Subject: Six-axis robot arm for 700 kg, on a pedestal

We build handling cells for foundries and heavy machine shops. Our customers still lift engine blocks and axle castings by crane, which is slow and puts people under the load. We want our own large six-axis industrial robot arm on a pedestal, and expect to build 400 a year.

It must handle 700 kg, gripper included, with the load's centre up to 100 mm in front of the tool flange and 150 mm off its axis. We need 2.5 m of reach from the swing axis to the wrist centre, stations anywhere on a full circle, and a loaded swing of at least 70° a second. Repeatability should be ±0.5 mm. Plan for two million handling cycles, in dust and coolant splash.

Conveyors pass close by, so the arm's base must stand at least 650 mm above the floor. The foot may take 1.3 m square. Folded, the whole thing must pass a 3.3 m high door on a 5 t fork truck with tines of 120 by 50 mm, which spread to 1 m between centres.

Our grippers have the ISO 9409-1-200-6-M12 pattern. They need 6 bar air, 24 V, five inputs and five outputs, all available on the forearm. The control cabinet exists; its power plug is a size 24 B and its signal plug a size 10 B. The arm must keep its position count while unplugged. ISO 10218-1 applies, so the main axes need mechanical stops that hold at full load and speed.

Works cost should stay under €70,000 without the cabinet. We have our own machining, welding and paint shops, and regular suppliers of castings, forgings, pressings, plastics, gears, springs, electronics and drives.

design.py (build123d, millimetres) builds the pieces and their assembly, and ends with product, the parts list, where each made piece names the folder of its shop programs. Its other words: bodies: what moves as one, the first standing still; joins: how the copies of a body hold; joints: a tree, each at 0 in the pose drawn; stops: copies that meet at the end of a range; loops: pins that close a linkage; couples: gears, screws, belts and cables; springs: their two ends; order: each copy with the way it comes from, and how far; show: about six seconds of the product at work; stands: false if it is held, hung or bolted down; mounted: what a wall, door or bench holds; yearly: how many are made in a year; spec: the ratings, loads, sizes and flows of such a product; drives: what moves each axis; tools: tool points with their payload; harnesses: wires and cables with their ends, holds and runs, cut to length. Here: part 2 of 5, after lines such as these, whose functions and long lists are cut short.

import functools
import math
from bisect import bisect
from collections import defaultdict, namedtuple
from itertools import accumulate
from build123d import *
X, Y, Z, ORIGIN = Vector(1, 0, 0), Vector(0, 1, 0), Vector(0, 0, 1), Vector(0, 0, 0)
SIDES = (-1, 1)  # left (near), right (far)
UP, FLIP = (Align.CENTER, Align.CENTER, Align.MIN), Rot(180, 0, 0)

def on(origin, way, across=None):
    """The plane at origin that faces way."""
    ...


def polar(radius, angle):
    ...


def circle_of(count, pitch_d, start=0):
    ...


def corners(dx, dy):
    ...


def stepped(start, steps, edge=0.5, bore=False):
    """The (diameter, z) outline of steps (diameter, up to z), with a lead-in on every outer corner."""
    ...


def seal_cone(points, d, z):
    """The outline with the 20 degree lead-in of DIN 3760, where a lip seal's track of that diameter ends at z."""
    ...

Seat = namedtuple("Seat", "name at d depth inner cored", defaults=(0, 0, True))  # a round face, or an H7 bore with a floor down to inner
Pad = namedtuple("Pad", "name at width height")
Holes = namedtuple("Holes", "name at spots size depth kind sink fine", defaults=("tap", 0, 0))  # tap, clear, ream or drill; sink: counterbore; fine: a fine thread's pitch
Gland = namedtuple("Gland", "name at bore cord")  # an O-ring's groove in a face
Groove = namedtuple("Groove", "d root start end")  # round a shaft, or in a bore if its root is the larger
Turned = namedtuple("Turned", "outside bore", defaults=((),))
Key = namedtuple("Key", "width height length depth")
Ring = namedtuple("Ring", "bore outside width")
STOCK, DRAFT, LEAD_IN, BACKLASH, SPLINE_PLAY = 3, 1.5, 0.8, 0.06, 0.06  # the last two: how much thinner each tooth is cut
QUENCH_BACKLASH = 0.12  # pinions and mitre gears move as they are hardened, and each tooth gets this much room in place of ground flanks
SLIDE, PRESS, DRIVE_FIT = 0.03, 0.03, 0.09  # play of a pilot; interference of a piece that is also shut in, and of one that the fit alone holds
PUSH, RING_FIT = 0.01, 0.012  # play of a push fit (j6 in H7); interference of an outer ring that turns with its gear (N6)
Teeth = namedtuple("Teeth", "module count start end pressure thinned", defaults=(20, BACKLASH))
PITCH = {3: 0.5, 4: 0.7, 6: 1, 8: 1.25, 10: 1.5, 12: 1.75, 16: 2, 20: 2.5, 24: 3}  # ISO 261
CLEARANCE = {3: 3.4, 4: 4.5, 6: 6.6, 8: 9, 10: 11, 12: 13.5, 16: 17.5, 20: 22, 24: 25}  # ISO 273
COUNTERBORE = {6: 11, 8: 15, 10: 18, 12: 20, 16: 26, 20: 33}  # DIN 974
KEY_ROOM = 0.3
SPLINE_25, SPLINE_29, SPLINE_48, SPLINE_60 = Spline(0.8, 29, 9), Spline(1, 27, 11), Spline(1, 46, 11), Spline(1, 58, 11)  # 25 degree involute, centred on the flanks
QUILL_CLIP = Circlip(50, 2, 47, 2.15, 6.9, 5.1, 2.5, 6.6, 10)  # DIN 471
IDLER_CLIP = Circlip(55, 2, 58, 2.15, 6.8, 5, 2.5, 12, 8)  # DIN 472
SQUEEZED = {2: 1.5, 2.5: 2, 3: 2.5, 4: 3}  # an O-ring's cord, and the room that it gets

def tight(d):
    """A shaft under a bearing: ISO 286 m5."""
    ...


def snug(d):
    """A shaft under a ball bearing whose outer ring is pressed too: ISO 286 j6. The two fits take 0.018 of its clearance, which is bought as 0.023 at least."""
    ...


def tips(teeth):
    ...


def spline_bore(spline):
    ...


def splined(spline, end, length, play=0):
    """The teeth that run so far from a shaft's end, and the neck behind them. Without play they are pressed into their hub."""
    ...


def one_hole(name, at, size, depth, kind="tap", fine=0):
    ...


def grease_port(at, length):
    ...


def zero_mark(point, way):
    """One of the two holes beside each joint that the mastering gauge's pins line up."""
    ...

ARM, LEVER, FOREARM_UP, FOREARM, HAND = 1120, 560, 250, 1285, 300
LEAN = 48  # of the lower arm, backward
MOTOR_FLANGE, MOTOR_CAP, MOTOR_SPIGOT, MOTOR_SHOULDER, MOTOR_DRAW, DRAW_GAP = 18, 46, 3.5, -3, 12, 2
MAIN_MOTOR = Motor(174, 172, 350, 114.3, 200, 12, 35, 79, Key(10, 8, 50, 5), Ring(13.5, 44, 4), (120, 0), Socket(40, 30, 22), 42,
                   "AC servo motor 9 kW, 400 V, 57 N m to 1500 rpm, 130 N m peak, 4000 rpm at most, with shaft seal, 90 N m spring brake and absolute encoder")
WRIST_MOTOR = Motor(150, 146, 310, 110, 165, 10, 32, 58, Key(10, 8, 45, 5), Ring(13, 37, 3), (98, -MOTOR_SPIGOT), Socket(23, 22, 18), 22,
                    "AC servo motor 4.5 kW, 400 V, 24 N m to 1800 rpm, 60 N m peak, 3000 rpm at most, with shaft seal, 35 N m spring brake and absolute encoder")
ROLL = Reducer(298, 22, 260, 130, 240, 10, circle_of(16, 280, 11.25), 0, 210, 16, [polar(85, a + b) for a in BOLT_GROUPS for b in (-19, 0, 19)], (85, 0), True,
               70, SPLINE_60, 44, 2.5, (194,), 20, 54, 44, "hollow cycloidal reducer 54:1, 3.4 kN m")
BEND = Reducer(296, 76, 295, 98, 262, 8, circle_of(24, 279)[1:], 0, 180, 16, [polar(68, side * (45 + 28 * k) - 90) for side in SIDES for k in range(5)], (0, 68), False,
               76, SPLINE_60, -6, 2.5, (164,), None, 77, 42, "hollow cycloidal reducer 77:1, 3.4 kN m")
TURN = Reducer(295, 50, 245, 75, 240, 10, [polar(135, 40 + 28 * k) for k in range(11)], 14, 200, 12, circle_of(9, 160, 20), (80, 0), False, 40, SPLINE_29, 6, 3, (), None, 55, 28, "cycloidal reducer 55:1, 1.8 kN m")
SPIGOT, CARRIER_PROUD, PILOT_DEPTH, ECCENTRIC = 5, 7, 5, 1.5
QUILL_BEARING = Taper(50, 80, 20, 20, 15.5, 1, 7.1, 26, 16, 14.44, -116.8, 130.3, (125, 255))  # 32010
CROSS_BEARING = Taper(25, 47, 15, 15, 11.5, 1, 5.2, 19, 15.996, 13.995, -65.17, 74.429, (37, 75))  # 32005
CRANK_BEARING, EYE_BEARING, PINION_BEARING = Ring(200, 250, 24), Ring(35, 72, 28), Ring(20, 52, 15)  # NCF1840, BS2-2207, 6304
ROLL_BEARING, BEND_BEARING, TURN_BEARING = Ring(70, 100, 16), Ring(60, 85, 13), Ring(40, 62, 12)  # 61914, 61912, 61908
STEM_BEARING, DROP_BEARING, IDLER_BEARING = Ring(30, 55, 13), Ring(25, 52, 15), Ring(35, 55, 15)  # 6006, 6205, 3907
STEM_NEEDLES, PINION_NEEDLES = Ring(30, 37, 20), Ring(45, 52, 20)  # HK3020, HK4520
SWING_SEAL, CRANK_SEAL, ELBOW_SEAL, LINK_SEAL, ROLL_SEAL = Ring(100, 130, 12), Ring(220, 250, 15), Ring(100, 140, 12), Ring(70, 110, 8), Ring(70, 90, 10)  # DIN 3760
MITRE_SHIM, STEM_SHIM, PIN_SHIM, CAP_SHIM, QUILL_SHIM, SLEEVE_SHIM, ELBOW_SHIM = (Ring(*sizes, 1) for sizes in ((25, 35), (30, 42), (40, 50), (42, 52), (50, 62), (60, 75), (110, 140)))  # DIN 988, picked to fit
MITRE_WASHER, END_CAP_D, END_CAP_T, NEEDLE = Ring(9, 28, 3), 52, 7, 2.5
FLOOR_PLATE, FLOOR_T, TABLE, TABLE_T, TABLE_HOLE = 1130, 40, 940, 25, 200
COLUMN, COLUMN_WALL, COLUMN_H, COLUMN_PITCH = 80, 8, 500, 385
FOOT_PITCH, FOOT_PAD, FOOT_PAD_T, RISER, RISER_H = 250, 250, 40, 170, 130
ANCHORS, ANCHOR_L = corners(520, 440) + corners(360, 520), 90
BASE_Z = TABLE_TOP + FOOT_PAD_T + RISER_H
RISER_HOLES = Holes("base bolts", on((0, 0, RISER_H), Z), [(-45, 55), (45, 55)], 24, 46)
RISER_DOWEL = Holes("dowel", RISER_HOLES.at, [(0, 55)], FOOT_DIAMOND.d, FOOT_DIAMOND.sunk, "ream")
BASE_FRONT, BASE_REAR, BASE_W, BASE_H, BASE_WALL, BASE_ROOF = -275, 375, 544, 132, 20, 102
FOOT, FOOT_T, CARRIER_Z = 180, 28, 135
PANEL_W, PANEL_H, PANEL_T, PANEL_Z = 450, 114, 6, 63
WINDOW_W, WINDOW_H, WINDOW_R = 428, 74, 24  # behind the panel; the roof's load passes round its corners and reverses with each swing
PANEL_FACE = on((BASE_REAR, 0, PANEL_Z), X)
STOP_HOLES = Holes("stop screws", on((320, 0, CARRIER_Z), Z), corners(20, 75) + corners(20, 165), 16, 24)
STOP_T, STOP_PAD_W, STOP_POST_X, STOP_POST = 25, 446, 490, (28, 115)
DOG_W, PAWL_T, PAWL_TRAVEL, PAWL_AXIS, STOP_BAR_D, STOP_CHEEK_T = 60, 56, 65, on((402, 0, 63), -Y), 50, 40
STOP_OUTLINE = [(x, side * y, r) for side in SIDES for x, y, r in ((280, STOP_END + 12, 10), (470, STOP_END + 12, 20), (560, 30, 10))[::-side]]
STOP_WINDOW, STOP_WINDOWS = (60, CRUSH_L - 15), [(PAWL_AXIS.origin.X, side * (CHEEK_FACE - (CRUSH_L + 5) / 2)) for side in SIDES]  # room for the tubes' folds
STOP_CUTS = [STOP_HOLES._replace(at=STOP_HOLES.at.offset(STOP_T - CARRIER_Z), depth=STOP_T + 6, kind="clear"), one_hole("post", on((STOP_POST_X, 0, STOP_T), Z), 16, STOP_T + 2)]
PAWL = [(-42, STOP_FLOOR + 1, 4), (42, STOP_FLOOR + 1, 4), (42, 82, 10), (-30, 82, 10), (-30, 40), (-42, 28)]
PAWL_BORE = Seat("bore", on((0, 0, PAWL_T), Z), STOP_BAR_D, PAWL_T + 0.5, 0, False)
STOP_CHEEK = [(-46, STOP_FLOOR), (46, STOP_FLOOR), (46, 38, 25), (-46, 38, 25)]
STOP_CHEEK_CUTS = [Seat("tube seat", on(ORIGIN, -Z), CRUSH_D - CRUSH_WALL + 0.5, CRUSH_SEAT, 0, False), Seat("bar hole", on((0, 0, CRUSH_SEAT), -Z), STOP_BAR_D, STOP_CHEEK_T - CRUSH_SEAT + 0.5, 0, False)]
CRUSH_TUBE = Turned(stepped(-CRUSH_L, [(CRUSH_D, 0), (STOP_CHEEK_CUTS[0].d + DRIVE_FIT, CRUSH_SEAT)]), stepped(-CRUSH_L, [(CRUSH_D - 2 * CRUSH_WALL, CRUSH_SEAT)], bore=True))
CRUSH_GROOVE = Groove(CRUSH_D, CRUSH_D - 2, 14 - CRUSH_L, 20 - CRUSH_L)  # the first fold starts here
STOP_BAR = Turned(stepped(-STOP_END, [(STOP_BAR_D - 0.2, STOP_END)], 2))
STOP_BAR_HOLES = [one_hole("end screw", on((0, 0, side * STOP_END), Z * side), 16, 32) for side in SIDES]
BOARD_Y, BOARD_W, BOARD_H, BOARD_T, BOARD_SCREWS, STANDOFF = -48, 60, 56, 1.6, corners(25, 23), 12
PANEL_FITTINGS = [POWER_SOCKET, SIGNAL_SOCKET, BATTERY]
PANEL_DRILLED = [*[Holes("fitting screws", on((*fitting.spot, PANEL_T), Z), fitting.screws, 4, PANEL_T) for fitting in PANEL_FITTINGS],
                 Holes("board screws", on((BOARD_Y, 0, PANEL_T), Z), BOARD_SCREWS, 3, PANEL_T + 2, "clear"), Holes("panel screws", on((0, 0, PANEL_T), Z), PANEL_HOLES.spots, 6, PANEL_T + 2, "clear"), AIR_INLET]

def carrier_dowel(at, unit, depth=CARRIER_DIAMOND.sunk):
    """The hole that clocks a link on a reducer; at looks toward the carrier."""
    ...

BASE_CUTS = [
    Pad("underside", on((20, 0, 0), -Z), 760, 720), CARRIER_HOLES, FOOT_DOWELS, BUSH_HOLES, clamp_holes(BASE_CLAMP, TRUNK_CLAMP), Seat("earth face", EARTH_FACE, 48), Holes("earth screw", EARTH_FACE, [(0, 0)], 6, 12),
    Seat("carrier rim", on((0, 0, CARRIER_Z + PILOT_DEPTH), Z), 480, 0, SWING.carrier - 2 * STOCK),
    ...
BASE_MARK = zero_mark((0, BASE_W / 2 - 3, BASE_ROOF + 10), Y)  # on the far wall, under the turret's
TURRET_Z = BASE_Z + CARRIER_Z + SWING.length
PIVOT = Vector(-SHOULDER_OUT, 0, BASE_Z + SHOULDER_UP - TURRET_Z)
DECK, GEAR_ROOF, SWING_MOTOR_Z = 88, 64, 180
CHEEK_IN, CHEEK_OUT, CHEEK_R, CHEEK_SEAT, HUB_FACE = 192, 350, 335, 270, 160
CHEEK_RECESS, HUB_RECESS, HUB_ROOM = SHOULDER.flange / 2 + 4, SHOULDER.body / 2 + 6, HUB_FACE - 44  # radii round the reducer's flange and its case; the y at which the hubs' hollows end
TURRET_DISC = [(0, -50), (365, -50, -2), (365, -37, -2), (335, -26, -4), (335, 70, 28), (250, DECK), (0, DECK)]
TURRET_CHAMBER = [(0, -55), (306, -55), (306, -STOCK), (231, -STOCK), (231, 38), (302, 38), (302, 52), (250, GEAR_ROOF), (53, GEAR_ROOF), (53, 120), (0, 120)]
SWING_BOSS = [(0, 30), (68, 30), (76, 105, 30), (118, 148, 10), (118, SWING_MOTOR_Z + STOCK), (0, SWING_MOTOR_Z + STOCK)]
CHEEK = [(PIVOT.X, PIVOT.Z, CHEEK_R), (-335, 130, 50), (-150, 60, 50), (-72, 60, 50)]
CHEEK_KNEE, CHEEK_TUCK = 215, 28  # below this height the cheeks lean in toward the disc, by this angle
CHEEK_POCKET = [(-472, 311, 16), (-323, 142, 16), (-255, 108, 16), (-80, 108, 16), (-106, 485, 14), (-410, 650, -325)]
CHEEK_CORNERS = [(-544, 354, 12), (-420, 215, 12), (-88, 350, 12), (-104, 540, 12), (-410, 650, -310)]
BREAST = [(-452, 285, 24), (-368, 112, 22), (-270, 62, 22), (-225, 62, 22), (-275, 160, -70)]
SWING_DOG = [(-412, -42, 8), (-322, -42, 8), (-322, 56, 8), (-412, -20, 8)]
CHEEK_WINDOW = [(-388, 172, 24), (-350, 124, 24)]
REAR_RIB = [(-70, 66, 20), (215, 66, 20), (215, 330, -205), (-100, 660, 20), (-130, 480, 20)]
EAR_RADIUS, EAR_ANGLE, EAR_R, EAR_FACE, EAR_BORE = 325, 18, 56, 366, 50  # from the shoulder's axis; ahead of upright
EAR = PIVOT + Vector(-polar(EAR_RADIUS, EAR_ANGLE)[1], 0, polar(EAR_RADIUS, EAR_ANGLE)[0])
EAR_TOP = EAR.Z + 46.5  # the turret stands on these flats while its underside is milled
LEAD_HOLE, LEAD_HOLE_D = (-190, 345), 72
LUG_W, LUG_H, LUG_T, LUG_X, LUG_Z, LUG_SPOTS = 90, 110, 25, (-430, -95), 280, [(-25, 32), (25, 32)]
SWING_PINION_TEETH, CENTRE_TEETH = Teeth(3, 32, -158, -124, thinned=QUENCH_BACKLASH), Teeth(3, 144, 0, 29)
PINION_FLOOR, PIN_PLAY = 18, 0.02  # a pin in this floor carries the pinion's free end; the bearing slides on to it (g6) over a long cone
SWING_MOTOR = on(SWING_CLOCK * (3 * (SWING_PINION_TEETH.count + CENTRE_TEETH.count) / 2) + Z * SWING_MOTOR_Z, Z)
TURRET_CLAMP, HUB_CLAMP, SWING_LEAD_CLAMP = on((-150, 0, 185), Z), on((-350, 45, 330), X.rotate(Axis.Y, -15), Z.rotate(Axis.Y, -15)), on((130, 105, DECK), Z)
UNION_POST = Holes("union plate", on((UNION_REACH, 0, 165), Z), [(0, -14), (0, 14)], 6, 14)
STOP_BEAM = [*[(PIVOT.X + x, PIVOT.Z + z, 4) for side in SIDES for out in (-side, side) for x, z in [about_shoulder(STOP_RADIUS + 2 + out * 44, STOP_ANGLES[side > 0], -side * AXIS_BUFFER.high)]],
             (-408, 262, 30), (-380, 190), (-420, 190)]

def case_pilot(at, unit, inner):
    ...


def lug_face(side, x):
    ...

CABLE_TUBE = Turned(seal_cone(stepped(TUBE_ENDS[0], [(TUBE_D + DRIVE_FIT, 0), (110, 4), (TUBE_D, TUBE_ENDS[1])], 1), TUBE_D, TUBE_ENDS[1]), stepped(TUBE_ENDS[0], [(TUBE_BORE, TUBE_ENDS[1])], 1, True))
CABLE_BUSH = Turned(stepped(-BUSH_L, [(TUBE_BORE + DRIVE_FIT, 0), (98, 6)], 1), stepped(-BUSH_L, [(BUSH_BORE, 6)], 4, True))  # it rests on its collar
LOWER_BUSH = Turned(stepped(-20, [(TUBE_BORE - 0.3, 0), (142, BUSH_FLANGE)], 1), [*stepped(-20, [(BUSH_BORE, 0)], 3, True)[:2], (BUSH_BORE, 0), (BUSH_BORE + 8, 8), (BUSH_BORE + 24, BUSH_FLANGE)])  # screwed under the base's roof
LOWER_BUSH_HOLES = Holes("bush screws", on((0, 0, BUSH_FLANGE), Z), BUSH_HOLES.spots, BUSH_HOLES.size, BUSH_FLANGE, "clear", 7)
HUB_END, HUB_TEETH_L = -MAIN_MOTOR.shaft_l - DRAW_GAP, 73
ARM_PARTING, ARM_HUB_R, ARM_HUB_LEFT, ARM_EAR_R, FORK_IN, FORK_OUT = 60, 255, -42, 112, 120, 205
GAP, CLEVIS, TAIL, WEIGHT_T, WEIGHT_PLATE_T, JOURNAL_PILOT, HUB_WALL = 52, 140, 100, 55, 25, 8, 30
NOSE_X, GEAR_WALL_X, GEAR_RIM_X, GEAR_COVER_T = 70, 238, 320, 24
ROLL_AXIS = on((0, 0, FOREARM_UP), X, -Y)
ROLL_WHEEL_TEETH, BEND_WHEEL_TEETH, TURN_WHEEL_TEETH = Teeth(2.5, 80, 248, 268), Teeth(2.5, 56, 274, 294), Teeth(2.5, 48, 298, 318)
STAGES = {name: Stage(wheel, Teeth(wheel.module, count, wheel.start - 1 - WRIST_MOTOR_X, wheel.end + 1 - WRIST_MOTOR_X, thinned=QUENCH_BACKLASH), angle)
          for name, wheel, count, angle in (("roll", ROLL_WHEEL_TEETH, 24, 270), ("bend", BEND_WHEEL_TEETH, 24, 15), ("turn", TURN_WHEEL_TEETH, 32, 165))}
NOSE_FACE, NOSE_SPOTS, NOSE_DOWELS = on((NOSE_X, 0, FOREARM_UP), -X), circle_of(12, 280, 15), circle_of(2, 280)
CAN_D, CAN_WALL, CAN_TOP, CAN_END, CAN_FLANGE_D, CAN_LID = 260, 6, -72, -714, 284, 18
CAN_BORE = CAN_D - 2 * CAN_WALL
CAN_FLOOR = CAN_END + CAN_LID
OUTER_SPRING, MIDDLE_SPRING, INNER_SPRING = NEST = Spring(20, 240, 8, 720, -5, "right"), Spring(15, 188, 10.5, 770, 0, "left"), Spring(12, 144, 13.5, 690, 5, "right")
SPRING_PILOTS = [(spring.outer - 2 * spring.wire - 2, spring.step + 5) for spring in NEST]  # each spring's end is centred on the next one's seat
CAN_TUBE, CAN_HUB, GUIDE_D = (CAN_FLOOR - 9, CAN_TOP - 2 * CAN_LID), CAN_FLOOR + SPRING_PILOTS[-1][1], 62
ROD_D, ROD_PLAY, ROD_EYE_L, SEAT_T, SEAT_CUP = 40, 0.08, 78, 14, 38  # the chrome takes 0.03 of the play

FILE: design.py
ROD_BUSH, ROD_WIPER, GUIDE_TOP = Ring(ROD_D, 44, 40), Ring(ROD_D - ROD_PLAY - PRESS, 50, 7), CAN_FLOOR + 172
GUIDE_MOUTH = CAN_END + 36  # wiper and bush lie beyond the guide's press fit, and beyond the rod's flats when the can is shortest
ROD_BUSHES = (GUIDE_MOUTH + ROD_WIPER.width, GUIDE_TOP - ROD_BUSH.width)
ROD_GUIDE = Turned(stepped(CAN_END, [(GUIDE_D + DRIVE_FIT, CAN_HUB), (68, CAN_HUB + 60), (GUIDE_D, GUIDE_TOP)], 1),
                   stepped(CAN_END, [(ROD_WIPER.outside + 2, GUIDE_MOUTH), (ROD_WIPER.outside, ROD_BUSHES[0]), (ROD_BUSH.outside, ROD_BUSHES[0] + ROD_BUSH.width),
                                     (ROD_D + 2, ROD_BUSHES[1]), (ROD_BUSH.outside, GUIDE_TOP)], 0.5, True))
SEAT_Z = ARM - EAR_RADIUS + CAN_TOP - 40  # above the rod's eye
ROD_SHOULDER, NUT_Z = SEAT_Z - SEAT_CUP, SEAT_Z - SEAT_CUP + SEAT_T
RodThread = namedtuple("RodThread", "end size length relief")
EYE_THREAD, NUT_THREAD = RodThread(-1, 20, 24, 5), RodThread(1, 24, 40, 0)
ROD = Turned(stepped(ROD_EYE_L - EYE_THREAD.length - EYE_THREAD.relief, [(EYE_THREAD.size, ROD_EYE_L), (ROD_D - ROD_PLAY, ROD_SHOULDER), (NUT_THREAD.size, NUT_Z + 35)], 1.5))
ROD_FLATS = [Pad("spanner flat", on((side * 17, 0, ROD_EYE_L + 18), X * side, Z), 22, 50) for side in SIDES]  # 34 across; they hold the rod while its nut and its eye are tightened
ROD_EYE_HOLE = Holes("rod thread", on((0, 0, ROD_EYE_L), Z), [(0, 0)], EYE_THREAD.size, 31)
SPRING_SEAT = Turned(stepped(ROD_SHOULDER, [*[(d, SEAT_Z - spring.step) for (d, _), spring in zip(SPRING_PILOTS, NEST)][::-1], (CAN_BORE - 5, SEAT_Z + SEAT_T)], 1),
                     stepped(ROD_SHOULDER, [(24.2, NUT_Z), (60, SEAT_Z + SEAT_T)], 0.5, True))

# ---- Forearm: from its rear face along z
ROLL_FACE_X, BELL_DEPTH, NOSE_FLANGE = 415, 73, 26  # the roll reducer's seat lies so far behind the wrist centre
FOREARM_L = FOREARM + NOSE_X - ROLL_FACE_X + BELL_DEPTH
FOREARM_SECTION = [(0, -STOCK), (160, -STOCK), (160, NOSE_FLANGE, 5), (108, NOSE_FLANGE, 16), (104, 200), (104, FOREARM_L - 135, 40), (160, FOREARM_L - 85, 35), (160, FOREARM_L), (0, FOREARM_L)]
BULKHEAD = FOREARM_L - BELL_DEPTH - 24  # with its seal it keeps the wrist's grease out of the tube
FOREARM_ROOM = [(0, -10), (88, -10), (88, BULKHEAD - 18, 12), (39, BULKHEAD - 18), (39, BULKHEAD + STOCK),
                (112, BULKHEAD + STOCK, 3), (112, FOREARM_L + 10), (0, FOREARM_L + 10)]
BELL_SEAT, BELL_GRIP, SCALLOP = on((0, 0, FOREARM_L - BELL_DEPTH), Z), 22, 22  # the wrist's screws go in from behind, with their heads in scallops
BELL_SLOPE = [Vector(r, 0, z) for r, z, _ in FOREARM_SECTION[5:7]]
ROLL_GREASE = on(BELL_SLOPE[0] * 0.6 + BELL_SLOPE[1] * 0.4, Y.cross(BELL_SLOPE[1] - BELL_SLOPE[0]).normalized(), Y)
FOREARM_DRILLED = [*grease_port(ROLL_GREASE, 33), zero_mark((0, -160, FOREARM_L - 46), -Y)]
FOREARM_HOLES = Holes("flange screws", on(ORIGIN, -Z), NOSE_SPOTS, 16, NOSE_FLANGE, "clear")
FOREARM_CUTS = [Seat("rear face", FOREARM_HOLES.at, 326, 0, 170), FOREARM_HOLES, Holes("dowels", FOREARM_HOLES.at, NOSE_DOWELS, 10, 16, "ream"),
                Seat("bell", on((0, 0, FOREARM_L), Z), ROLL.flange + 2, BELL_DEPTH, 220), case_pilot(BELL_SEAT, ROLL, 220), Holes("case screws", BELL_SEAT, ROLL.spots, 10, BELL_GRIP, "clear"),
                Seat("seal face", on((0, 0, BULKHEAD), Z), 120, 0, 74), Seat("seal seat", on((0, 0, BULKHEAD), Z), ROLL_SEAL.outside, ROLL_SEAL.width + 1, 74)]

# ---- Wrist housing: about the wrist centre
BEND_FACE_Y, DRUM_R, WRIST_CAP_Y, NECK_R = -61, BEND.flange / 2, 104, 128
CARTRIDGE_D, CARTRIDGE_X, CARTRIDGE_FLANGE, CARTRIDGE_T, CARTRIDGE_SPOTS = 100, 264, 136, 12, circle_of(6, 118)
NECK_X = ROLL_FACE_X - ROLL.length + PILOT_DEPTH
WRIST_DRUM = [(0, BEND_FACE_Y - STOCK), (DRUM_R, BEND_FACE_Y - STOCK), (DRUM_R, 0, 100), (122, 88, 40), (45, WRIST_CAP_Y - 4), (44, WRIST_CAP_Y + STOCK), (0, WRIST_CAP_Y + STOCK)]
WRIST_ROOM = [(0, -NECK_R - 10), (DRUM_R + 4, -NECK_R - 10), (DRUM_R + 4, BEND_FACE_Y - STOCK), (100, BEND_FACE_Y - STOCK), (100, -36), (124, -30, 10), (120, 15, 40), (100, 72, 24), (21, 72), (21, WRIST_CAP_Y + 10), (0, WRIST_CAP_Y + 10)]
HAND_SWEEP = [(0, 150), (102, 150, 20), (153, 177, 12), (153, 320), (0, 320)]  # the room that the hand needs at each end of its bend
BEND_SEAT = on((0, BEND_FACE_Y, 0), -Y)
WRIST_HOLES = Holes("carrier screws", on((NECK_X - PILOT_DEPTH, 0, 0), X), ROLL.out_spots, ROLL.out_screw, 27)
WRIST_GREASE = [one_hole("grease port", on((0, WRIST_CAP_Y, -36), Y), 10, 32), one_hole("grease port", on((-DRUM_R, -18, 0), -X), 10, 26)]
WRIST_DRILLED = [*WRIST_GREASE, zero_mark((NECK_X - 10, 0, NECK_R), Z), zero_mark((0, BEND_FACE_Y + 30, DRUM_R), Z)]
CARTRIDGE_FACE = on((CARTRIDGE_X, 0, 0), X)
WRIST_CUTS = [
    Seat("case face", BEND_SEAT, BEND.flange + 4, 0, 196), case_pilot(BEND_SEAT, BEND, 196), Holes("case screws", BEND_SEAT, BEND.spots, BEND.screw, 16),
    Seat("cap face", on((0, WRIST_CAP_Y, 0), Y), 96, 0, 40), Seat("cap seat", on((0, WRIST_CAP_Y, 0), Y), END_CAP_D, END_CAP_T, 40),
    Seat("carrier rim", on((NECK_X, 0, 0), X), 262, 0, 200), Seat("carrier pilot", on((NECK_X, 0, 0), X), ROLL.carrier, PILOT_DEPTH, 130), WRIST_HOLES, carrier_dowel(WRIST_HOLES.at, ROLL),
    Seat("cartridge recess", WRIST_HOLES.at, CARTRIDGE_FLANGE + 2, NECK_X - PILOT_DEPTH - CARTRIDGE_X, 92), Seat("cartridge bore", CARTRIDGE_FACE, CARTRIDGE_D, CARTRIDGE_X - 100, CARTRIDGE_D),
    Holes("cartridge screws", CARTRIDGE_FACE, CARTRIDGE_SPOTS, 8, 16)]

# ---- Bend housing: about the wrist centre, the flange toward -z
CASE_IN, CASE_FLOOR, CASE_OUT, SIDE_COVER_T = BEND_FACE_Y - BEND.length + PILOT_DEPTH, -175, -225, 6
TURN_FACE_Z, GEAR_ROOF_Z, HAND_TOP, DROP_SEAT_Z, SADDLE_R = -200, -163, -153, -55, DRUM_R + 3
SIDE_CASE = [(0, 0, 112), (-92, -187, 16), (92, -187, 16)]
SIDE_COVER = [(0, 0, 110), (-90, -181, 16), (90, -181, 16)]
SIDE_COVER_SPOTS = [(side * x, z) for side in SIDES for x, z in ((50, 86), (99, 0), (96, -95), (60, -184))]
HAND_DISC = [(0, HAND_TOP), (100, HAND_TOP, 20), (149, -179, 8), (149, TURN_FACE_Z - STOCK), (0, TURN_FACE_Z - STOCK)]
SADDLE, SADDLE_HALF = [(CASE_IN - 10, TURN_FACE_Z - STOCK), (-10, TURN_FACE_Z - STOCK), (-10, -160), (-96, -113), (CASE_IN - 10, -113)], 107  # (y, z); hollowed round the bend reducer, it leaves a deep rib at each side of the neck
HAND_SLOPE = [Vector(r, 0, z).rotate(Axis.Z, 75) for r, z, _ in HAND_DISC[1:3]]
HAND_GREASE = [Holes("grease port", at, [(0, 0)], 10, depth) for at, depth in (
    (on((0, CASE_FLOOR - 22, SIDE_CASE[0][2]), Z), 26), (Plane(HAND_SLOPE[0] * 0.7 + HAND_SLOPE[1] * 0.3, z_dir=(HAND_SLOPE[1] - HAND_SLOPE[0]).cross(Y.rotate(Axis.Z, 75))), 20))]
INPUT_TEETH, IDLER_TEETH, DROP_TEETH = Teeth(2.5, 24, -183, -166, thinned=QUENCH_BACKLASH), Teeth(2.5, 55, -183, -165), Teeth(2.5, 18, -183, -165, thinned=QUENCH_BACKLASH)
IDLER_Y = -2.5 * (INPUT_TEETH.count + IDLER_TEETH.count) / 2
DROP_Y = IDLER_Y - 2.5 * (IDLER_TEETH.count + DROP_TEETH.count) / 2
TURN_SEAT = on((0, 0, TURN_FACE_Z), -Z, -Y)
HAND_HOLES = Holes("carrier screws", on((0, CASE_FLOOR, 0), -Y), BEND.out_spots, BEND.out_screw, 17, "clear", 1)
COVER_HOLES = Holes("cover screws", on((0, CASE_OUT, 0), -Y), SIDE_COVER_SPOTS, 6, 12)
IDLER_FACE, IDLER_PILOT, TURN_GLAND = on((0, IDLER_Y, IDLER_TEETH.end - 2), -Z), 3, Gland("case O-ring", TURN_SEAT, TURN.pilot + 6, TURN.cord)
DROP_CAP, DROP_CAP_HOLES = (92, 60), Holes("cap screws", on((0, DROP_Y - 1, TURN_FACE_Z), -Z), corners(36, 20), 6, 12)
HAND_CUTS = [
    Pad("underside", on((0, -39, TURN_FACE_Z), -Z), 320, 404), Seat("case pilot", TURN_SEAT, TURN.pilot, 15, 226), TURN_GLAND, Holes("case screws", TURN_SEAT, TURN.spots, 10, 15),
    Seat("pinion bore", on((0, DROP_Y, TURN_FACE_Z), -Z), DROP_BEARING.outside, DROP_SEAT_Z - TURN_FACE_Z, DROP_BEARING.outside - 2 * STOCK), DROP_CAP_HOLES,
    Seat("idler face", IDLER_FACE, 42), Seat("idler pilot", IDLER_FACE, IDLER_BEARING.bore, IDLER_PILOT), one_hole("idler screw", IDLER_FACE, 10, -SADDLE_R - IDLER_FACE.origin.Z),
    Seat("carrier rim", on((0, CASE_IN, 0), Y), 216, 0, 170), Seat("carrier pilot", on((0, CASE_IN, 0), Y), BEND.carrier, PILOT_DEPTH, 92), carrier_dowel(on((0, CASE_IN - PILOT_DEPTH, 0), Y), BEND, 16),
    Pad("cover face", on((0, CASE_OUT, -45), -Y), 250, 340), HAND_HOLES, COVER_HOLES]
HAND_DRILLED = [*HAND_GREASE, zero_mark((0, 149, TURN_FACE_Z + 8), Y), zero_mark((-SIDE_CASE[0][2], CASE_FLOOR, 0), -X)]  # the second looks up, beside the wrist housing's, when the hand is straight
FLANGE_T = HAND + TURN_FACE_Z - TURN.length
TOOL_FLANGE = Turned(stepped(-4, [(250, FLANGE_T)], 1), stepped(-4, [(TURN.carrier, 0), (60, FLANGE_T - 8), (125, FLANGE_T)], 0.8, True))  # ISO 9409-1-200-6-M12
FLANGE_HOLES = Holes("carrier screws", on((0, 0, FLANGE_T), Z), TURN.out_spots, 12, FLANGE_T, "clear", 13)
FLANGE_CUTS = [FLANGE_HOLES, Holes("tool screws", FLANGE_HOLES.at, circle_of(6, 200, 30), 12, 16), Holes("tool dowel", FLANGE_HOLES.at, circle_of(1, 200), 12, 14, "ream"),
               carrier_dowel(FLANGE_HOLES.at, TURN, FLANGE_T)]
FLANGE_MARK = zero_mark((-125, 0, 10), -X)

# ---- Wrist shafts and gears
# Three tubes, each pressed into its wheel, slide into the wrist on splines. The thinnest first whirls at 2500 rpm, and runs to 2000
Shaft = namedtuple("Shaft", "spline bore start end seat")  # seat: the length in its wheel
ROLL_SHAFT, BEND_SHAFT, TURN_SHAFT = Shaft(SPLINE_60, 52, ROLL_FACE_X - 8 - FOREARM, 240, 37), Shaft(SPLINE_48, 40, 202 - FOREARM, 280, 37), Shaft(SPLINE_29, 21, 242 - FOREARM, 331, 49)
SLIDING, MUFF_L, LONG_NECK = 30, 70, 16  # the last lets the hob run out before a shoulder
Gear = namedtuple("Gear", "teeth start steps bores hub cuts", defaults=((), None, ()))  # steps: (diameter, up to z), None for the teeth; hub: the key or spline in its bore

SWING_PINION = Gear(SWING_PINION_TEETH, SWING_PINION_TEETH.start, [None, (60, -8), (48, MOTOR_SHOULDER)],
                    [(PINION_BEARING.outside - RING_FIT, SWING_PINION_TEETH.start + PINION_BEARING.width), (45, HUB_END), (MAIN_MOTOR.shaft, MOTOR_SHOULDER)], MAIN_MOTOR.key)
PINION_END, PINION_HUB = -WRIST_MOTOR.shaft_l - DRAW_GAP, (48, MOTOR_SHOULDER)
PINION_BORES = [(WRIST_MOTOR.washer.outside + 1, PINION_END), (WRIST_MOTOR.shaft, MOTOR_SHOULDER)]
PINIONS = {"roll": Gear(STAGES["roll"].pinion, -126, [(PINION_NEEDLES.bore, STAGES["roll"].pinion.start), None, PINION_HUB], PINION_BORES, WRIST_MOTOR.key),
           "bend": Gear(STAGES["bend"].pinion, STAGES["bend"].pinion.start, [None, PINION_HUB], PINION_BORES, WRIST_MOTOR.key),
           "turn": Gear(STAGES["turn"].pinion, PINION_END, [(PINION_HUB[0], STAGES["turn"].pinion.start), None, PINION_HUB], PINION_BORES[1:], WRIST_MOTOR.key)}
ROLL_HUB_X, BEND_HUB_X, TURN_HUB_X = (shaft.end - shaft.seat for shaft in (ROLL_SHAFT, BEND_SHAFT, TURN_SHAFT))
BEND_BEARING_X, WHEELS_END = ROLL_WHEEL_TEETH.end - BEND_BEARING.width, GEAR_RIM_X + TURN_BEARING.width
ROLL_WHEEL = Gear(ROLL_WHEEL_TEETH, ROLL_HUB_X, [(tight(ROLL_BEARING.bore), GEAR_WALL_X), (79, GEAR_WALL_X + 4), (100, ROLL_WHEEL_TEETH.start), None],
                  [(spline_bore(SPLINE_60), BEND_BEARING_X - 1), (78, BEND_BEARING_X), (BEND_BEARING.outside - RING_FIT, ROLL_WHEEL_TEETH.end)], SPLINE_60)
BEND_WHEEL = Gear(BEND_WHEEL_TEETH, BEND_HUB_X, [(55, BEND_BEARING_X), (snug(BEND_BEARING.bore), ROLL_WHEEL_TEETH.end), (68, BEND_WHEEL_TEETH.start), None],
                  [(spline_bore(SPLINE_48), TURN_HUB_X - 1), (56, TURN_HUB_X), (TURN_BEARING.outside - RING_FIT, BEND_WHEEL_TEETH.end)], SPLINE_48)
TURN_WHEEL = Gear(TURN_WHEEL_TEETH, TURN_HUB_X, [(snug(TURN_BEARING.bore), BEND_WHEEL_TEETH.end), (47, TURN_WHEEL_TEETH.start), None, (47, GEAR_RIM_X), (snug(TURN_BEARING.bore), WHEELS_END)],
                  [(spline_bore(SPLINE_29), WHEELS_END)], SPLINE_29)
# Mitre gears: z runs from the apex. Each has bearings of its own close behind it, and a shim of its own that sets its mesh
Mitre = namedtuple("Mitre", "module count front")
BEND_MITRE, TURN_MITRE = Mitre(3, 30, 35), Mitre(3, 20, 22)
STEM_SEAT, QUILL_SEAT, QUILL_RIB, QUILL_END, STEM_END, SLEEVE_SEAT = 37, 57, (77, 137), 198, 238, -BEND_FACE_Y - BEND.stub
QUILL_CLIP_Z = QUILL_RIB[1] + QUILL_BEARING.width + QUILL_SHIM.width
QUILL_SPLINE, STEM_SPLINE = splined(SPLINE_48, QUILL_END, -22), splined(SPLINE_29, STEM_END, -22)
BEND_MUFF, TURN_MUFF = (Turned(stepped(neck.start, [(d, neck.start + MUFF_L)]), [*stepped(neck.start, [(spline_bore(teeth), neck.end)], bore=True)[:2], *stepped(neck.start, [(spline_bore(teeth), neck.start + MUFF_L)], 3, True)[2:]])
                        for d, (teeth, neck) in ((58, QUILL_SPLINE), (37, STEM_SPLINE)))  # their wide mouths lead the tubes in
BEND_QUILL = Gear(BEND_MITRE, BEND_MITRE.front, [(64, QUILL_SEAT - QUILL_SHIM.width), (tight(QUILL_BEARING.bore), QUILL_SPLINE[1].start), (tips(SPLINE_48), QUILL_END)],
                  [(STEM_BEARING.outside - RING_FIT, STEM_SEAT + STEM_BEARING.width), (46, STEM_SEAT + STEM_BEARING.width + 1), (33, QUILL_END - STEM_NEEDLES.width), (STEM_NEEDLES.outside, QUILL_END)],
                  cuts=[*QUILL_SPLINE, Groove(QUILL_CLIP.d, QUILL_CLIP.groove, QUILL_CLIP_Z, QUILL_CLIP_Z + QUILL_CLIP.slot)])
TURN_STEM = Gear(TURN_MITRE, TURN_MITRE.front, [(38, STEM_SEAT - STEM_SHIM.width), (snug(STEM_BEARING.bore), STEM_SEAT + STEM_BEARING.width + 1), (STEM_NEEDLES.bore, STEM_SPLINE[1].start), (tips(SPLINE_29), STEM_END)], cuts=STEM_SPLINE)
CARTRIDGE = Turned(stepped(QUILL_SEAT + 3, [(CARTRIDGE_D - 4, 98), (CARTRIDGE_D - SLIDE, CARTRIDGE_X), (CARTRIDGE_FLANGE, CARTRIDGE_X + CARTRIDGE_T)], 1),
                   stepped(QUILL_SEAT + 3, [(QUILL_BEARING.outside, QUILL_RIB[0]), (70, QUILL_RIB[1]), (QUILL_BEARING.outside, QUILL_CLIP_Z), (86, CARTRIDGE_X + CARTRIDGE_T)], 1, True))
CARTRIDGE_HOLES = Holes("cartridge screws", on((0, 0, CARTRIDGE_X + CARTRIDGE_T), Z), CARTRIDGE_SPOTS, 8, CARTRIDGE_T + 3, "clear")
MITRE_BACK, MITRE_TIP, MITRE_SPLINE_L = -DROP_SEAT_Z - MITRE_SHIM.width, TURN_MITRE.front + 1, 14  # a loose mitre gear's back, and the end of the shaft in it
MITRE_PILOT = MITRE_TIP + MITRE_SPLINE_L + SPLINE_25.neck
LOOSE_MITRE = Gear(TURN_MITRE, TURN_MITRE.front, [(36, MITRE_BACK)], [(spline_bore(SPLINE_25), MITRE_PILOT - 2), (DROP_BEARING.bore, MITRE_BACK)], SPLINE_25)


def mitre_end(apex):
    """The steps and cuts of a shaft's end that carries a loose mitre gear."""
    end = apex - MITRE_TIP
    return [(tight(DROP_BEARING.bore), apex - MITRE_PILOT), (tips(SPLINE_25), end)], [*splined(SPLINE_25, end, -MITRE_SPLINE_L), one_hole("end screw", on((0, 0, end), Z), 8, 14)]


CROSS_CUPS = (STEM_SEAT + CROSS_BEARING.width, DROP_SEAT_Z - DROP_Y - CROSS_BEARING.width)
SLEEVE_END = CROSS_CUPS[1] + CROSS_BEARING.cup + 1
BEND_SLEEVE = Gear(BEND_MITRE, BEND_MITRE.front, [(70, SLEEVE_SEAT - SLEEVE_SHIM.width), (tips(SPLINE_60), SLEEVE_END)],
                   [(55, STEM_SEAT + 1), (CROSS_BEARING.outside - RING_FIT, CROSS_CUPS[0]), (40, CROSS_CUPS[1]), (CROSS_BEARING.outside - RING_FIT, SLEEVE_END)],
                   cuts=splined(SPLINE_60._replace(neck=LONG_NECK), SLEEVE_END, SLEEVE_SEAT + LONG_NECK - SLEEVE_END))
CROSS_SHAFT = Gear(TURN_MITRE, TURN_MITRE.front, [(34, STEM_SEAT - MITRE_SHIM.width), *mitre_end(-DROP_Y)[0]], cuts=mitre_end(-DROP_Y)[1])
CROSS_SPACER = Turned(*(stepped(CROSS_CUPS[0], [(d, CROSS_CUPS[1])], bore=inside) for d, inside in ((32, False), (CROSS_BEARING.bore + 0.1, True))))  # its length sets the bearings' preload
DROP_BEARINGS = (TURN_FACE_Z + CAP_SHIM.width, DROP_SEAT_Z - DROP_BEARING.width)  # one under the pinion, one right behind the mitre gear
DROP_PINION = Gear(DROP_TEETH, DROP_BEARINGS[0], [(tight(DROP_BEARING.bore), DROP_BEARINGS[0] + DROP_BEARING.width), (32, DROP_TEETH.start), None, (32, DROP_BEARINGS[1]), *mitre_end(0)[0]], cuts=mitre_end(0)[1])
IDLER_BEARING_Z, IDLER_SCREW_Z = IDLER_FACE.origin.Z - IDLER_BEARING.width, -176.5
IDLER = Gear(IDLER_TEETH, IDLER_TEETH.start - 4, [(68, IDLER_TEETH.start), None], [(IDLER_BEARING.outside - RING_FIT, IDLER_FACE.origin.Z), (52.4, IDLER_TEETH.end)],
             cuts=[Groove(IDLER_CLIP.d, IDLER_CLIP.groove, IDLER_BEARING_Z - IDLER_CLIP.slot, IDLER_BEARING_Z)])  # its bearing lies between a shoulder and a circlip
IDLER_PIN_TOP = IDLER_FACE.origin.Z + IDLER_PILOT - 0.5  # short of the floor, so that its screw clamps the bearing's ring to the housing
IDLER_PIN = Turned(stepped(IDLER_BEARING_Z - 5, [(40, IDLER_BEARING_Z), (IDLER_BEARING.bore - PUSH, IDLER_PIN_TOP)]), stepped(IDLER_BEARING_Z - 5, [(COUNTERBORE[10], IDLER_SCREW_Z), (CLEARANCE[10], IDLER_PIN_TOP)], bore=True))
INPUT_END = TURN_FACE_Z + TURN.stub - LONG_NECK - 23
INPUT_WHEEL = Gear(INPUT_TEETH, INPUT_END, [(tips(SPLINE_29), TURN_FACE_Z + TURN.stub), (36, INPUT_TEETH.start), None], cuts=splined(SPLINE_29._replace(neck=LONG_NECK), INPUT_END, 23))

# ---- Where the links stand
AT_BASE, AT_TURRET = Pos(0, 0, BASE_Z), Pos(0, 0, TURRET_Z)
AT_CRANK = AT_TURRET * Pos(PIVOT)
AT_ARM = AT_CRANK * Rot(0, LEAN, 0)
AT_LINK = AT_CRANK * Pos(LEVER, 0, 0) * Rot(0, LEAN, 0)
AT_ELBOW = Pos((AT_ARM * Pos(0, 0, ARM)).position)
AT_SHAFTS = AT_ELBOW * ROLL_AXIS.location
AT_WRIST = AT_ELBOW * Pos(-FOREARM, 0, FOREARM_UP)
BALANCER_SPAN = AT_ELBOW.position - AT_TURRET.position - EAR
SPRING_FITTED = SEAT_Z - BALANCER_SPAN.length - CAN_FLOOR


# ======== Features: each adds to, or cuts from, the part that is being built
def side_view(y):
    return Plane.XZ.offset(-y)


def along_y(point=ORIGIN, side=1):
    return on(point, Y * side)


def belt(discs, at=Plane.XY):
    """The sketch that a belt makes, run anticlockwise round discs (x, y, radius); it runs the other way round one of negative radius."""
    spans = []
    for (x0, y0, r0), (x1, y1, r1) in zip(discs, [*discs[1:], discs[0]]):
        out = math.degrees(math.atan2(y1 - y0, x1 - x0) - math.acos((r0 - r1) / math.hypot(x1 - x0, y1 - y0)))
        spans.append((Vector(x0, y0) + polar(r0, out), Vector(x1, y1) + polar(r1, out), out))
    with BuildSketch(at) as sketch:
        with BuildLine():
            for (x, y, r), before, after in zip(discs, [spans[-1], *spans], spans):
                wrap = (after[2] - before[2]) % math.copysign(360, r)
                ThreePointArc(before[1], Vector(x, y) + polar(r, before[2] + wrap / 2), after[0])
                Line(after[0], after[1])
        make_face()
    return sketch.sketch


def outline(points, at=Plane.XY):
    """The sketch through points (x, y), rounded where a point has a radius as its third number, bevelled where that is negative."""
    with BuildSketch(at) as sketch:
        with BuildLine():
            Polyline(*[p[:2] for p in points], close=True)
        make_face()
        for x, y, radius in (p for p in points if len(p) > 2):
            (fillet if radius > 0 else chamfer)(sketch.vertices().sort_by_distance((x, y, 0))[0], abs(radius))
    return sketch.sketch


def spin(points, at=Plane.XY, mode=Mode.ADD):
    """Revolves the section (radius, z) about the plane's normal."""
    revolve(outline(points, Plane(at.origin, at.x_dir, -at.y_dir)), Axis(at.origin, at.z_dir), mode=mode)


def drum(d, start, end, at=Plane.XY, spots=((0, 0),), mode=Mode.ADD):
    with Locations(*[at.location * Pos(x, y, min(start, end)) for x, y in spots]):
        Cylinder(d / 2, abs(end - start), align=UP, mode=mode)


def hollow(d, start, end, at=Plane.XY, spots=((0, 0),)):
    drum(d, start, end, at, spots, Mode.SUBTRACT)


def block(width, height, start, end, radius=0, at=Plane.XY, spots=((0, 0),), taper=0, mode=Mode.ADD):
    with BuildPart() as prism:
        with BuildSketch():
            RectangleRounded(width, height, radius) if radius else Rectangle(width, height)
        extrude(amount=end - start, taper=taper)
    with Locations(*[at.location * Pos(x, y, start) for x, y in spots]):
        add(prism.part, mode=mode)


def boss(at, d, height):
    """A drafted round boss under a machined face, with its stock."""
    spin([(0, STOCK), (d / 2, STOCK), (d / 2 + 0.1 * height, -height), (0, -height)], at)


def slab(discs, start, end, edge, at=Plane.XZ, draft=DRAFT, mode=Mode.ADD):
    """A cast wall or pocket: the outline at start, drawn in by the draft toward end, with a rounded or bevelled edge there."""
    ahead = end > start
    with BuildPart() as wall:
        extrude(belt(discs if ahead else [(x, -y, r) for x, y, r in reversed(discs)]), abs(end - start), dir=Z, taper=draft)
        if edge:
            (fillet if edge > 0 else chamfer)(wall.faces().sort_by(Axis.Z)[-1].edges(), abs(edge))
    with Locations(Plane(at.offset(start).origin, at.x_dir, at.z_dir if ahead else -at.z_dir)):
        add(wall.part, mode=mode)


def side_slab(discs, y0, y1, edge, **more):
    slab(discs, -y0, -y1, edge, **more)


def machine(cuts):
    """Faces, bores, grooves, splines and holes."""
    over = 2 * STOCK
    for cut in cuts:
        if isinstance(cut, Pad):
            block(cut.width, cut.height, 0, over, 10, cut.at, mode=Mode.SUBTRACT)
        elif isinstance(cut, Seat) and cut.depth:
            r = cut.d / 2
            spin([(0, -cut.depth), (r, -cut.depth), (r, -LEAD_IN), (r + LEAD_IN + 0.2, 0.2), (0, 0.2)], cut.at, Mode.SUBTRACT)
        elif isinstance(cut, Seat):
            hollow(cut.d, 0, over, cut.at)
        elif isinstance(cut, Gland):
            (r0, r1), deep = gland_radii(cut), SQUEEZED[cut.cord]
            spin([(r0, -deep), (r1, -deep), (r1, 1), (r0, 1)], cut.at, Mode.SUBTRACT)
        elif isinstance(cut, Groove):
            mouth = cut.d / 2 + math.copysign(1, cut.d - cut.root)
            spin([(cut.root / 2, cut.start), (mouth, cut.start), (mouth, cut.end), (cut.root / 2, cut.end)], mode=Mode.SUBTRACT)
        elif isinstance(cut, Teeth):
            with BuildSketch(Plane.XY.offset(cut.start)) as gaps:
                Circle(tips(cut) / 2 + 1)
                Polygon(*spline_outline(cut, -1.25, cut.thinned), align=None, mode=Mode.SUBTRACT)
            extrude(gaps.sketch, cut.end - cut.start, dir=Z, mode=Mode.SUBTRACT)
        else:
            r = (CLEARANCE[cut.size] if cut.kind == "clear" else cut.size) / 2
            mouth = [(r, -cut.sink), (COUNTERBORE[cut.size] / 2, -cut.sink), (COUNTERBORE[cut.size] / 2, 1)] if cut.sink else [(r, 1)]
            pilot, deep = pilot_hole(cut)
            with BuildPart() as hole:
                spin([(0, -deep), (pilot / 2, -deep), *([(pilot / 2, -cut.depth), (r, -cut.depth)] if pilot < 2 * r else []), *mouth, (0, 1)])
            with Locations(*[cut.at.location * Pos(x, y) for x, y in cut.spots]):
                add(hole.part, mode=Mode.SUBTRACT)


def gland_radii(gland):
    return gland.bore / 2, gland.bore / 2 + gland.cord + 1


def pitch_of(holes):
    return holes.fine or PITCH[holes.size]


def pilot_hole(holes):
    """Diameter and depth of the drilled hole."""
    if holes.kind == "tap":
        return holes.size - pitch_of(holes), holes.depth + 2.5 * pitch_of(holes)
    if holes.kind == "ream":
        return holes.size - 0.3, holes.depth + 1.5
    return CLEARANCE[holes.size] if holes.kind == "clear" else holes.size, holes.depth + 1


def turned(profile, cuts=()):
    outside, bore = ([(d / 2, z) for d, z in points] for points in profile)
    with BuildPart() as piece:
        spin([(0, outside[0][1]), *outside, (0, outside[-1][1])])
        if bore:
            spin([(0, bore[0][1]), *bore, (0, bore[-1][1])], mode=Mode.SUBTRACT)
        machine(cuts)
    return piece.part


def machined(skin, room, cuts):
    with BuildPart() as piece:
        add(skin)
        if room:
            add(room, mode=Mode.SUBTRACT)
        machine(cuts)
    return piece.part


def arm_section(z, x0, x1, y0, y1, fullness=5):
    """A rounded box section, drafted to both sides of the parting."""
    x, half, edges = (x0 + x1) / 2, (x1 - x0) / 2, []
    for high in (y1 - ARM_PARTING, y0 - ARM_PARTING):
        lean = math.tan(math.radians(DRAFT)) * abs(high)
        turns = [k * math.pi / 400 for k in range(401)]
        rise = [abs(math.sin(t)) ** (2 / fullness) if 0 < k < 400 else 0 for k, t in enumerate(turns)]
        fine = [Vector(x + (half - lean * r) * math.copysign(abs(math.cos(t)) ** (2 / fullness), math.cos(t)), ARM_PARTING + high * r, z) for t, r in zip(turns, rise)]
        run = [0, *accumulate((b - a).length for a, b in zip(fine, fine[1:]))]
        spots = [(bisect(run, run[-1] * k / 12) - 1, run[-1] * k / 12) for k in range(1, 12)]
        points = [fine[0], *(fine[i] + (fine[i + 1] - fine[i]) * ((s - run[i]) / (run[i + 1] - run[i])) for i, s in spots), fine[-1]]
        ways = [Vector(-lean, way * high, 0).normalized() * (run[-1] / 12) for way in (1, -1)]
        edges.append(Edge.make_spline(points, ways, parameters=list(range(13)), scale=False))
    return Wire(edges)


def room_section(z, x0, x1, y0, y1):
    dx, low, high = 0.18 * (x1 - x0), y0 + 0.36 * (ARM_PARTING - y0), y1 - 0.36 * (y1 - ARM_PARTING)
    return outline([(x0 + dx, y0), (x1 - dx, y0), (x1, low), (x1, high), (x1 - dx, y1), (x0 + dx, y1), (x0, high), (x0, low)], Plane.XY.offset(z))


def flowing(rows, count=18):
    """Lofts through the rows, at even steps on curves that never overshoot them."""
    rates = [[(v - u) / (b[0] - a[0]) for u, v in zip(a, b)] for a, b in zip(rows, rows[1:])]
    slopes = [rates[0], *([2 * p * q / (p + q) if p * q > 0 else 0 for p, q in zip(a, b)] for a, b in zip(rates, rates[1:])), rates[-1]]
    sections = []
    for i in range(count):
        z = rows[0][0] + (rows[-1][0] - rows[0][0]) * i / (count - 1)
        k = min(bisect([row[0] for row in rows], z), len(rows) - 1) - 1
        h = rows[k + 1][0] - rows[k][0]
        t = (z - rows[k][0]) / h
        sections.append(arm_section(*[(1 + 2 * t) * (1 - t) ** 2 * a + t * (1 - t) ** 2 * h * p + t * t * (3 - 2 * t) * b + t * t * (t - 1) * h * q for a, b, p, q in zip(rows[k], rows[k + 1], slopes[k], slopes[k + 1])]))
    add(Solid.make_loft(sections))


def half_gap(module, count, radius, pressure=20, thinned=BACKLASH):
    """Half the angle, in radians, of the gap between two involute teeth."""
    pitch, pressure = module * count / 2, math.radians(pressure)
    roll = math.acos(min(1, pitch * math.cos(pressure) / radius))
    return (math.pi * module / 2 + thinned) / (2 * pitch) - (math.tan(pressure) - pressure) + (math.tan(roll) - roll)


def spline_outline(spline, foot=-0.6, thinned=0):
    """The corners of a spline with a tooth on +x, from so many modules under its pitch circle; as it stands, those of the hub's broach."""
    m, count = spline.module, spline.count
    radii = [m * (count / 2 + height) for height in (foot, 0, 1.1)]
    return [polar(r, 360 * (k + 0.5) / count + side * math.degrees(half_gap(m, count, r, 25, thinned))) for k in range(count) for side in SIDES for r in radii[::side]]


def cut_teeth(teeth):
    """Spur teeth, one of them on +x."""
    m, count = teeth.module, teeth.count
    pitch = m * count / 2
    root, tip = pitch - 1.25 * m, pitch + 1.1 * m
    foot = max(root, pitch * math.cos(math.radians(20)))
    left, right = ([polar(r, 180 / count + side * math.degrees(half_gap(m, count, r, thinned=teeth.thinned))) for r in (root, foot, (foot + tip) / 2, tip)] for side in SIDES)
    with BuildLine(mode=Mode.PRIVATE) as gap:
        for flank in (left, right):
            ThreePointArc(*flank[1:])
            if foot > root:
                Line(*flank[:2])
        Line(left[0], right[0])
        Line(left[3], (left[3][0], -left[3][1]))
    toothed = Wire([edge.rotate(Axis.Z, 360 * k / count) for k in range(count) for edge in gap.edges()])
    extrude(Pos(0, 0, teeth.start) * Face(Wire.make_circle(tip + m), [toothed]), teeth.end - teeth.start, dir=Z, mode=Mode.SUBTRACT)


def keyway_reach(bore, key):
    return bore / 2 + key.height - key.depth + KEY_ROOM


def broach(bore, hub, start, end):
    if isinstance(hub, Key):
        reach = keyway_reach(bore, hub)
        block(reach, hub.width, start, end, spots=[(reach / 2, 0)], mode=Mode.SUBTRACT)
    else:
        extrude(outline(spline_outline(hub), Plane.XY.offset(start)), end - start, dir=Z, mode=Mode.SUBTRACT)


def broached(blank, hub, cuts=()):
    with BuildPart() as piece:
        add(turned(blank, cuts))
        if hub:
            broach(min(blank.bore)[0], hub, blank.bore[0][1], blank.bore[-1][1])
    return piece.part


def gear_blank(gear):
    outside = stepped(gear.start, [step or (tips(gear.teeth), gear.teeth.end) for step in gear.steps])
    return Turned(seal_cone(outside, gear.steps[0][0], gear.start) if gear is ROLL_WHEEL else outside, stepped(gear.start, gear.bores, bore=True))


def spur_gear(gear):
    with BuildPart() as wheel:
        add(broached(gear_blank(gear), gear.hub, gear.cuts))
        cut_teeth(gear.teeth)
    return wheel.part


def mitre_point(mitre, height, across=0):
    """A point on the back cone, at that height over the pitch circle."""
    pitch = mitre.module * mitre.count / 2
    return Vector(pitch + height * math.sqrt(0.5), across, pitch - height * math.sqrt(0.5))


def mitre_flank(mitre, height, side):
    """A point of the tooth gap that lies on +x, from the spur gear that the back cone unrolls to."""
    count = mitre.count * math.sqrt(2)
    pitch = mitre.module * count / 2
    angle = half_gap(mitre.module, count, pitch + height, thinned=QUENCH_BACKLASH)
    return mitre_point(mitre, (pitch + height) * math.cos(angle) - pitch, side * (pitch + height) * math.sin(angle))


def mitre_blank(gear):
    mitre = gear.teeth
    tip, heel = mitre_point(mitre, mitre.module), mitre_point(mitre, -2 * mitre.module)
    face = [(2 * tip.X * z / tip.Z, z) for z in (mitre.front, tip.Z - 0.3)]
    return Turned([*face, (face[1][0], tip.Z + 0.4), (2 * heel.X, heel.Z), (gear.steps[0][0], heel.Z), *stepped(heel.Z, gear.steps)[2:]], stepped(mitre.front, gear.bores, bore=True))


def mitre_gear(gear):
    """A bevel gear of 45 degrees with its apex at the origin and a tooth on +x."""
    mitre = gear.teeth
    flanks = [[mitre_flank(mitre, h * mitre.module, side) for h in (-1.25, 0, 1.2)] for side in SIDES]
    ends = [Wire([*(Edge.make_three_point_arc(*(p * size for p in flank)) for flank in flanks), *(Edge.make_line(flanks[0][k] * size, flanks[1][k] * size) for k in (0, 2))]) for size in (0.6, 1.1)]
    with BuildPart() as wheel:
        add(broached(mitre_blank(gear), gear.hub, gear.cuts))
        with PolarLocations(0, mitre.count, 180 / mitre.count):
            add(Solid.make_loft(ends, True), mode=Mode.SUBTRACT)
    return wheel.part


def shaft_cuts(shaft):
    return splined(shaft.spline, shaft.start, SLIDING, SPLINE_PLAY) + splined(shaft.spline, shaft.end, shaft.spline.neck - shaft.seat)


def drive_tube(shaft):
    return turned(Turned(stepped(shaft.start, [(tips(shaft.spline), shaft.end)], 1), [(shaft.bore, shaft.start), (shaft.bore, shaft.end)]), shaft_cuts(shaft))


# ======== Pedestal
def make_floor_plate():
    with BuildPart() as plate:
        block(FLOOR_PLATE, FLOOR_PLATE, 0, FLOOR_T, 10)
        hollow(CLEARANCE[20], 0, FLOOR_T, spots=ANCHORS)
    return plate.part


def make_column():
    with BuildPart() as column:
        block(COLUMN, COLUMN, 0, COLUMN_H, 1.5 * COLUMN_WALL)
        block(COLUMN - 2 * COLUMN_WALL, COLUMN - 2 * COLUMN_WALL, 0, COLUMN_H, COLUMN_WALL / 2, mode=Mode.SUBTRACT)
    return column.part


def make_table():
    with BuildPart() as table:
        block(TABLE, TABLE, 0, TABLE_T, 10)
        hollow(TABLE_HOLE, 0, TABLE_T)
    return table.part


def make_foot_pad():
    with BuildPart() as pad:
        block(FOOT_PAD, FOOT_PAD, 0, FOOT_PAD_T, 10)
    return pad.part


def make_riser_block():
    with BuildPart() as riser:
        block(RISER, RISER, 0, RISER_H, 20)
        machine([RISER_HOLES, RISER_DOWEL])
    return riser.part


# ======== Base
@functools.cache
def base_skin():
    length, middle = BASE_REAR - 4 - BASE_FRONT, [((BASE_REAR - 4 + BASE_FRONT) / 2, 0)]
    with BuildPart() as base:
        block(length, BASE_W, -STOCK, BASE_H, 40, spots=middle, taper=DRAFT)
        fillet(base.faces().sort_by(Axis.Z)[-1].edges(), 10)
        block(FOOT, FOOT, -STOCK, FOOT_T + 2, 25, spots=corners(FOOT_PITCH, FOOT_PITCH), taper=3)
        boss(on((0, 0, CARRIER_Z + PILOT_DEPTH), Z), 470, 12)
        block(90, STOP_PAD_W, -12, STOCK, 10, STOP_HOLES.at, taper=3)
        block(PANEL_W + 4, PANEL_H + 4, -20, STOCK, 8, PANEL_FACE)
        slab([(middle[0][0] + x, y, 30) for x, y in corners(length / 2 - BASE_WALL - 30, BASE_W / 2 - BASE_WALL - 30)], -STOCK, BASE_ROOF, 6, Plane.XY, 2, mode=Mode.SUBTRACT)
    return base.part


def base_room():
    with BuildPart() as window:
        block(WINDOW_W, WINDOW_H, -45, 10, WINDOW_R, PANEL_FACE)
    return window.part


def make_base():
    return machined(base_skin(), base_room(), [*BASE_CUTS, BASE_MARK])


def make_connector_panel():
    with BuildPart() as panel:
        block(PANEL_W, PANEL_H, 0, PANEL_T, 6)
        for fitting in PANEL_FITTINGS:
            block(fitting.width, fitting.height, 0, PANEL_T, 2, spots=[fitting.spot], mode=Mode.SUBTRACT)
        machine(PANEL_DRILLED)
    return panel.part


def make_backup_board():
    with BuildPart() as board:
        block(BOARD_W, BOARD_H, 0, BOARD_T)
        hollow(3.2, 0, BOARD_T, spots=BOARD_SCREWS)
    return board.part

def make_swing_stop():
    with BuildPart() as stop:
        extrude(outline(STOP_OUTLINE), STOP_T, dir=Z)
        block(*STOP_WINDOW, 0, STOP_T, 13, spots=STOP_WINDOWS, mode=Mode.SUBTRACT)
        machine(STOP_CUTS)
    return stop.part


def cut_plate(points, thickness, cuts=()):
    with BuildPart() as plate:
        extrude(outline(points), thickness, dir=Z)
        machine(cuts)
    return plate.part


def make_stop_cheek():
    return cut_plate(STOP_CHEEK, STOP_CHEEK_T, STOP_CHEEK_CUTS)


def make_stop_pawl():
    return cut_plate(PAWL, PAWL_T, [PAWL_BORE])


def make_stop_bar():
    return turned(STOP_BAR, STOP_BAR_HOLES)


def make_crush_tube():
    return turned(CRUSH_TUBE, [CRUSH_GROOVE])


def make_cable_tube():
    return turned(CABLE_TUBE)


def make_cable_bush():
    return turned(CABLE_BUSH)


def make_lower_cable_bush():
    return turned(LOWER_BUSH, [LOWER_BUSH_HOLES])


# ======== Turret
def tuck(side):
    return Plane((0, side * CHEEK_OUT, CHEEK_KNEE), z_dir=(0, -side * polar(1, CHEEK_TUCK)[0], polar(1, CHEEK_TUCK)[1]))


def cheek_pocket(side):
    with BuildPart() as pocket:
        side_slab(CHEEK_POCKET, side * (CHEEK_IN - 5), side * (CHEEK_OUT - 38), -6)
        side_slab(CHEEK_CORNERS, side * (CHEEK_SEAT - 22), side * (CHEEK_OUT - 36), -6)
        split(bisect_by=tuck(side).offset(36))
    return pocket.part


def cheek(side):
    with BuildPart() as wall:
        side_slab(CHEEK, side * CHEEK_IN, side * (CHEEK_OUT - STOCK), 0, draft=2)
        split(bisect_by=tuck(side))
        fillet([e for e in wall.edges() if abs(e.center().Y) > CHEEK_IN + 1 and min(abs(v.Y) for v in e.vertices()) > CHEEK_IN + 1], 20)
    return wall.part


def swing_boss():
    with BuildPart() as seat:
        spin(SWING_BOSS, SWING_MOTOR.offset(-SWING_MOTOR_Z))
        split(bisect_by=along_y((0, CLEVIS + 8, 0)))  # the crank passes this flat as it squeezes its buffer
    return seat.part


def stop_beam(mode=Mode.ADD):
    extrude(outline(STOP_BEAM, Plane.XZ), CHEEK_SEAT - 20, both=True, mode=mode)


@functools.cache
def turret_skin():
    with BuildPart() as turret:
        spin(TURRET_DISC)
        for side in SIDES:
            add(cheek(side))
            side_slab(SWING_DOG, 0, side * DOG_W / 2, 0)
            side_slab([(EAR.X, EAR.Z, EAR_R), (EAR.X - 45, EAR.Z - 70, 25), (EAR.X + 85, EAR.Z - 25, 25)], side * (CHEEK_IN + 1), side * (CHEEK_OUT - 6), 10)
            boss(on(EAR + Y * side * EAR_FACE, Y * side), 82, 41)
            spin([(0, CHEEK_SEAT + STOCK), (CHEEK_RECESS, CHEEK_SEAT + STOCK, -4), (CHEEK_RECESS + 3, EAR_FACE + 10), (0, EAR_FACE + 10)], along_y(PIVOT, side), Mode.SUBTRACT)
            for x in LUG_X:
                block(LUG_W - 6, LUG_H - 6, -25, STOCK, 10, lug_face(side, x), taper=3)
        split(bisect_by=Plane.XY.offset(EAR_TOP), keep=Keep.BOTTOM)
        extrude(belt(BREAST, Plane.XZ), CHEEK_IN + 4, both=True)
        side_slab(REAR_RIB, 1 - CHEEK_IN, -CHEEK_IN - 34, 12)
        add(swing_boss())
        for at, width, height in ((TURRET_CLAMP, 40, 76), (UNION_POST.at, 34, 50)):
            block(width, height, DECK - 8 - at.origin.Z, 0, 8, at)
        stop_beam()
        block(36, 58, -70, 0, 6, HUB_CLAMP)
    return turret.part


@functools.cache
def turret_room():
    with BuildPart() as room:
        spin(TURRET_CHAMBER)
        drum(109, PINION_FLOOR - SWING_MOTOR_Z, 10, SWING_MOTOR)
        for side in SIDES:  # the cheeks are hollow from inside
            spin([(0, CHEEK_IN - 5), (308, CHEEK_IN - 5), (304, CHEEK_SEAT - 42, -10), (0, CHEEK_SEAT - 42)], along_y(PIVOT, side))
            add(cheek_pocket(side))
            drum(42, CHEEK_IN - 4, CHEEK_OUT, along_y(EAR, side))
            drum(LEAD_HOLE_D, CHEEK_IN + 50, CHEEK_OUT + 10, along_y((LEAD_HOLE[0], 0, LEAD_HOLE[1]), side))
            side_slab(CHEEK_WINDOW, side * CHEEK_OUT, side * (CHEEK_IN + 62), 6)
        stop_beam(Mode.SUBTRACT)
    return room.part
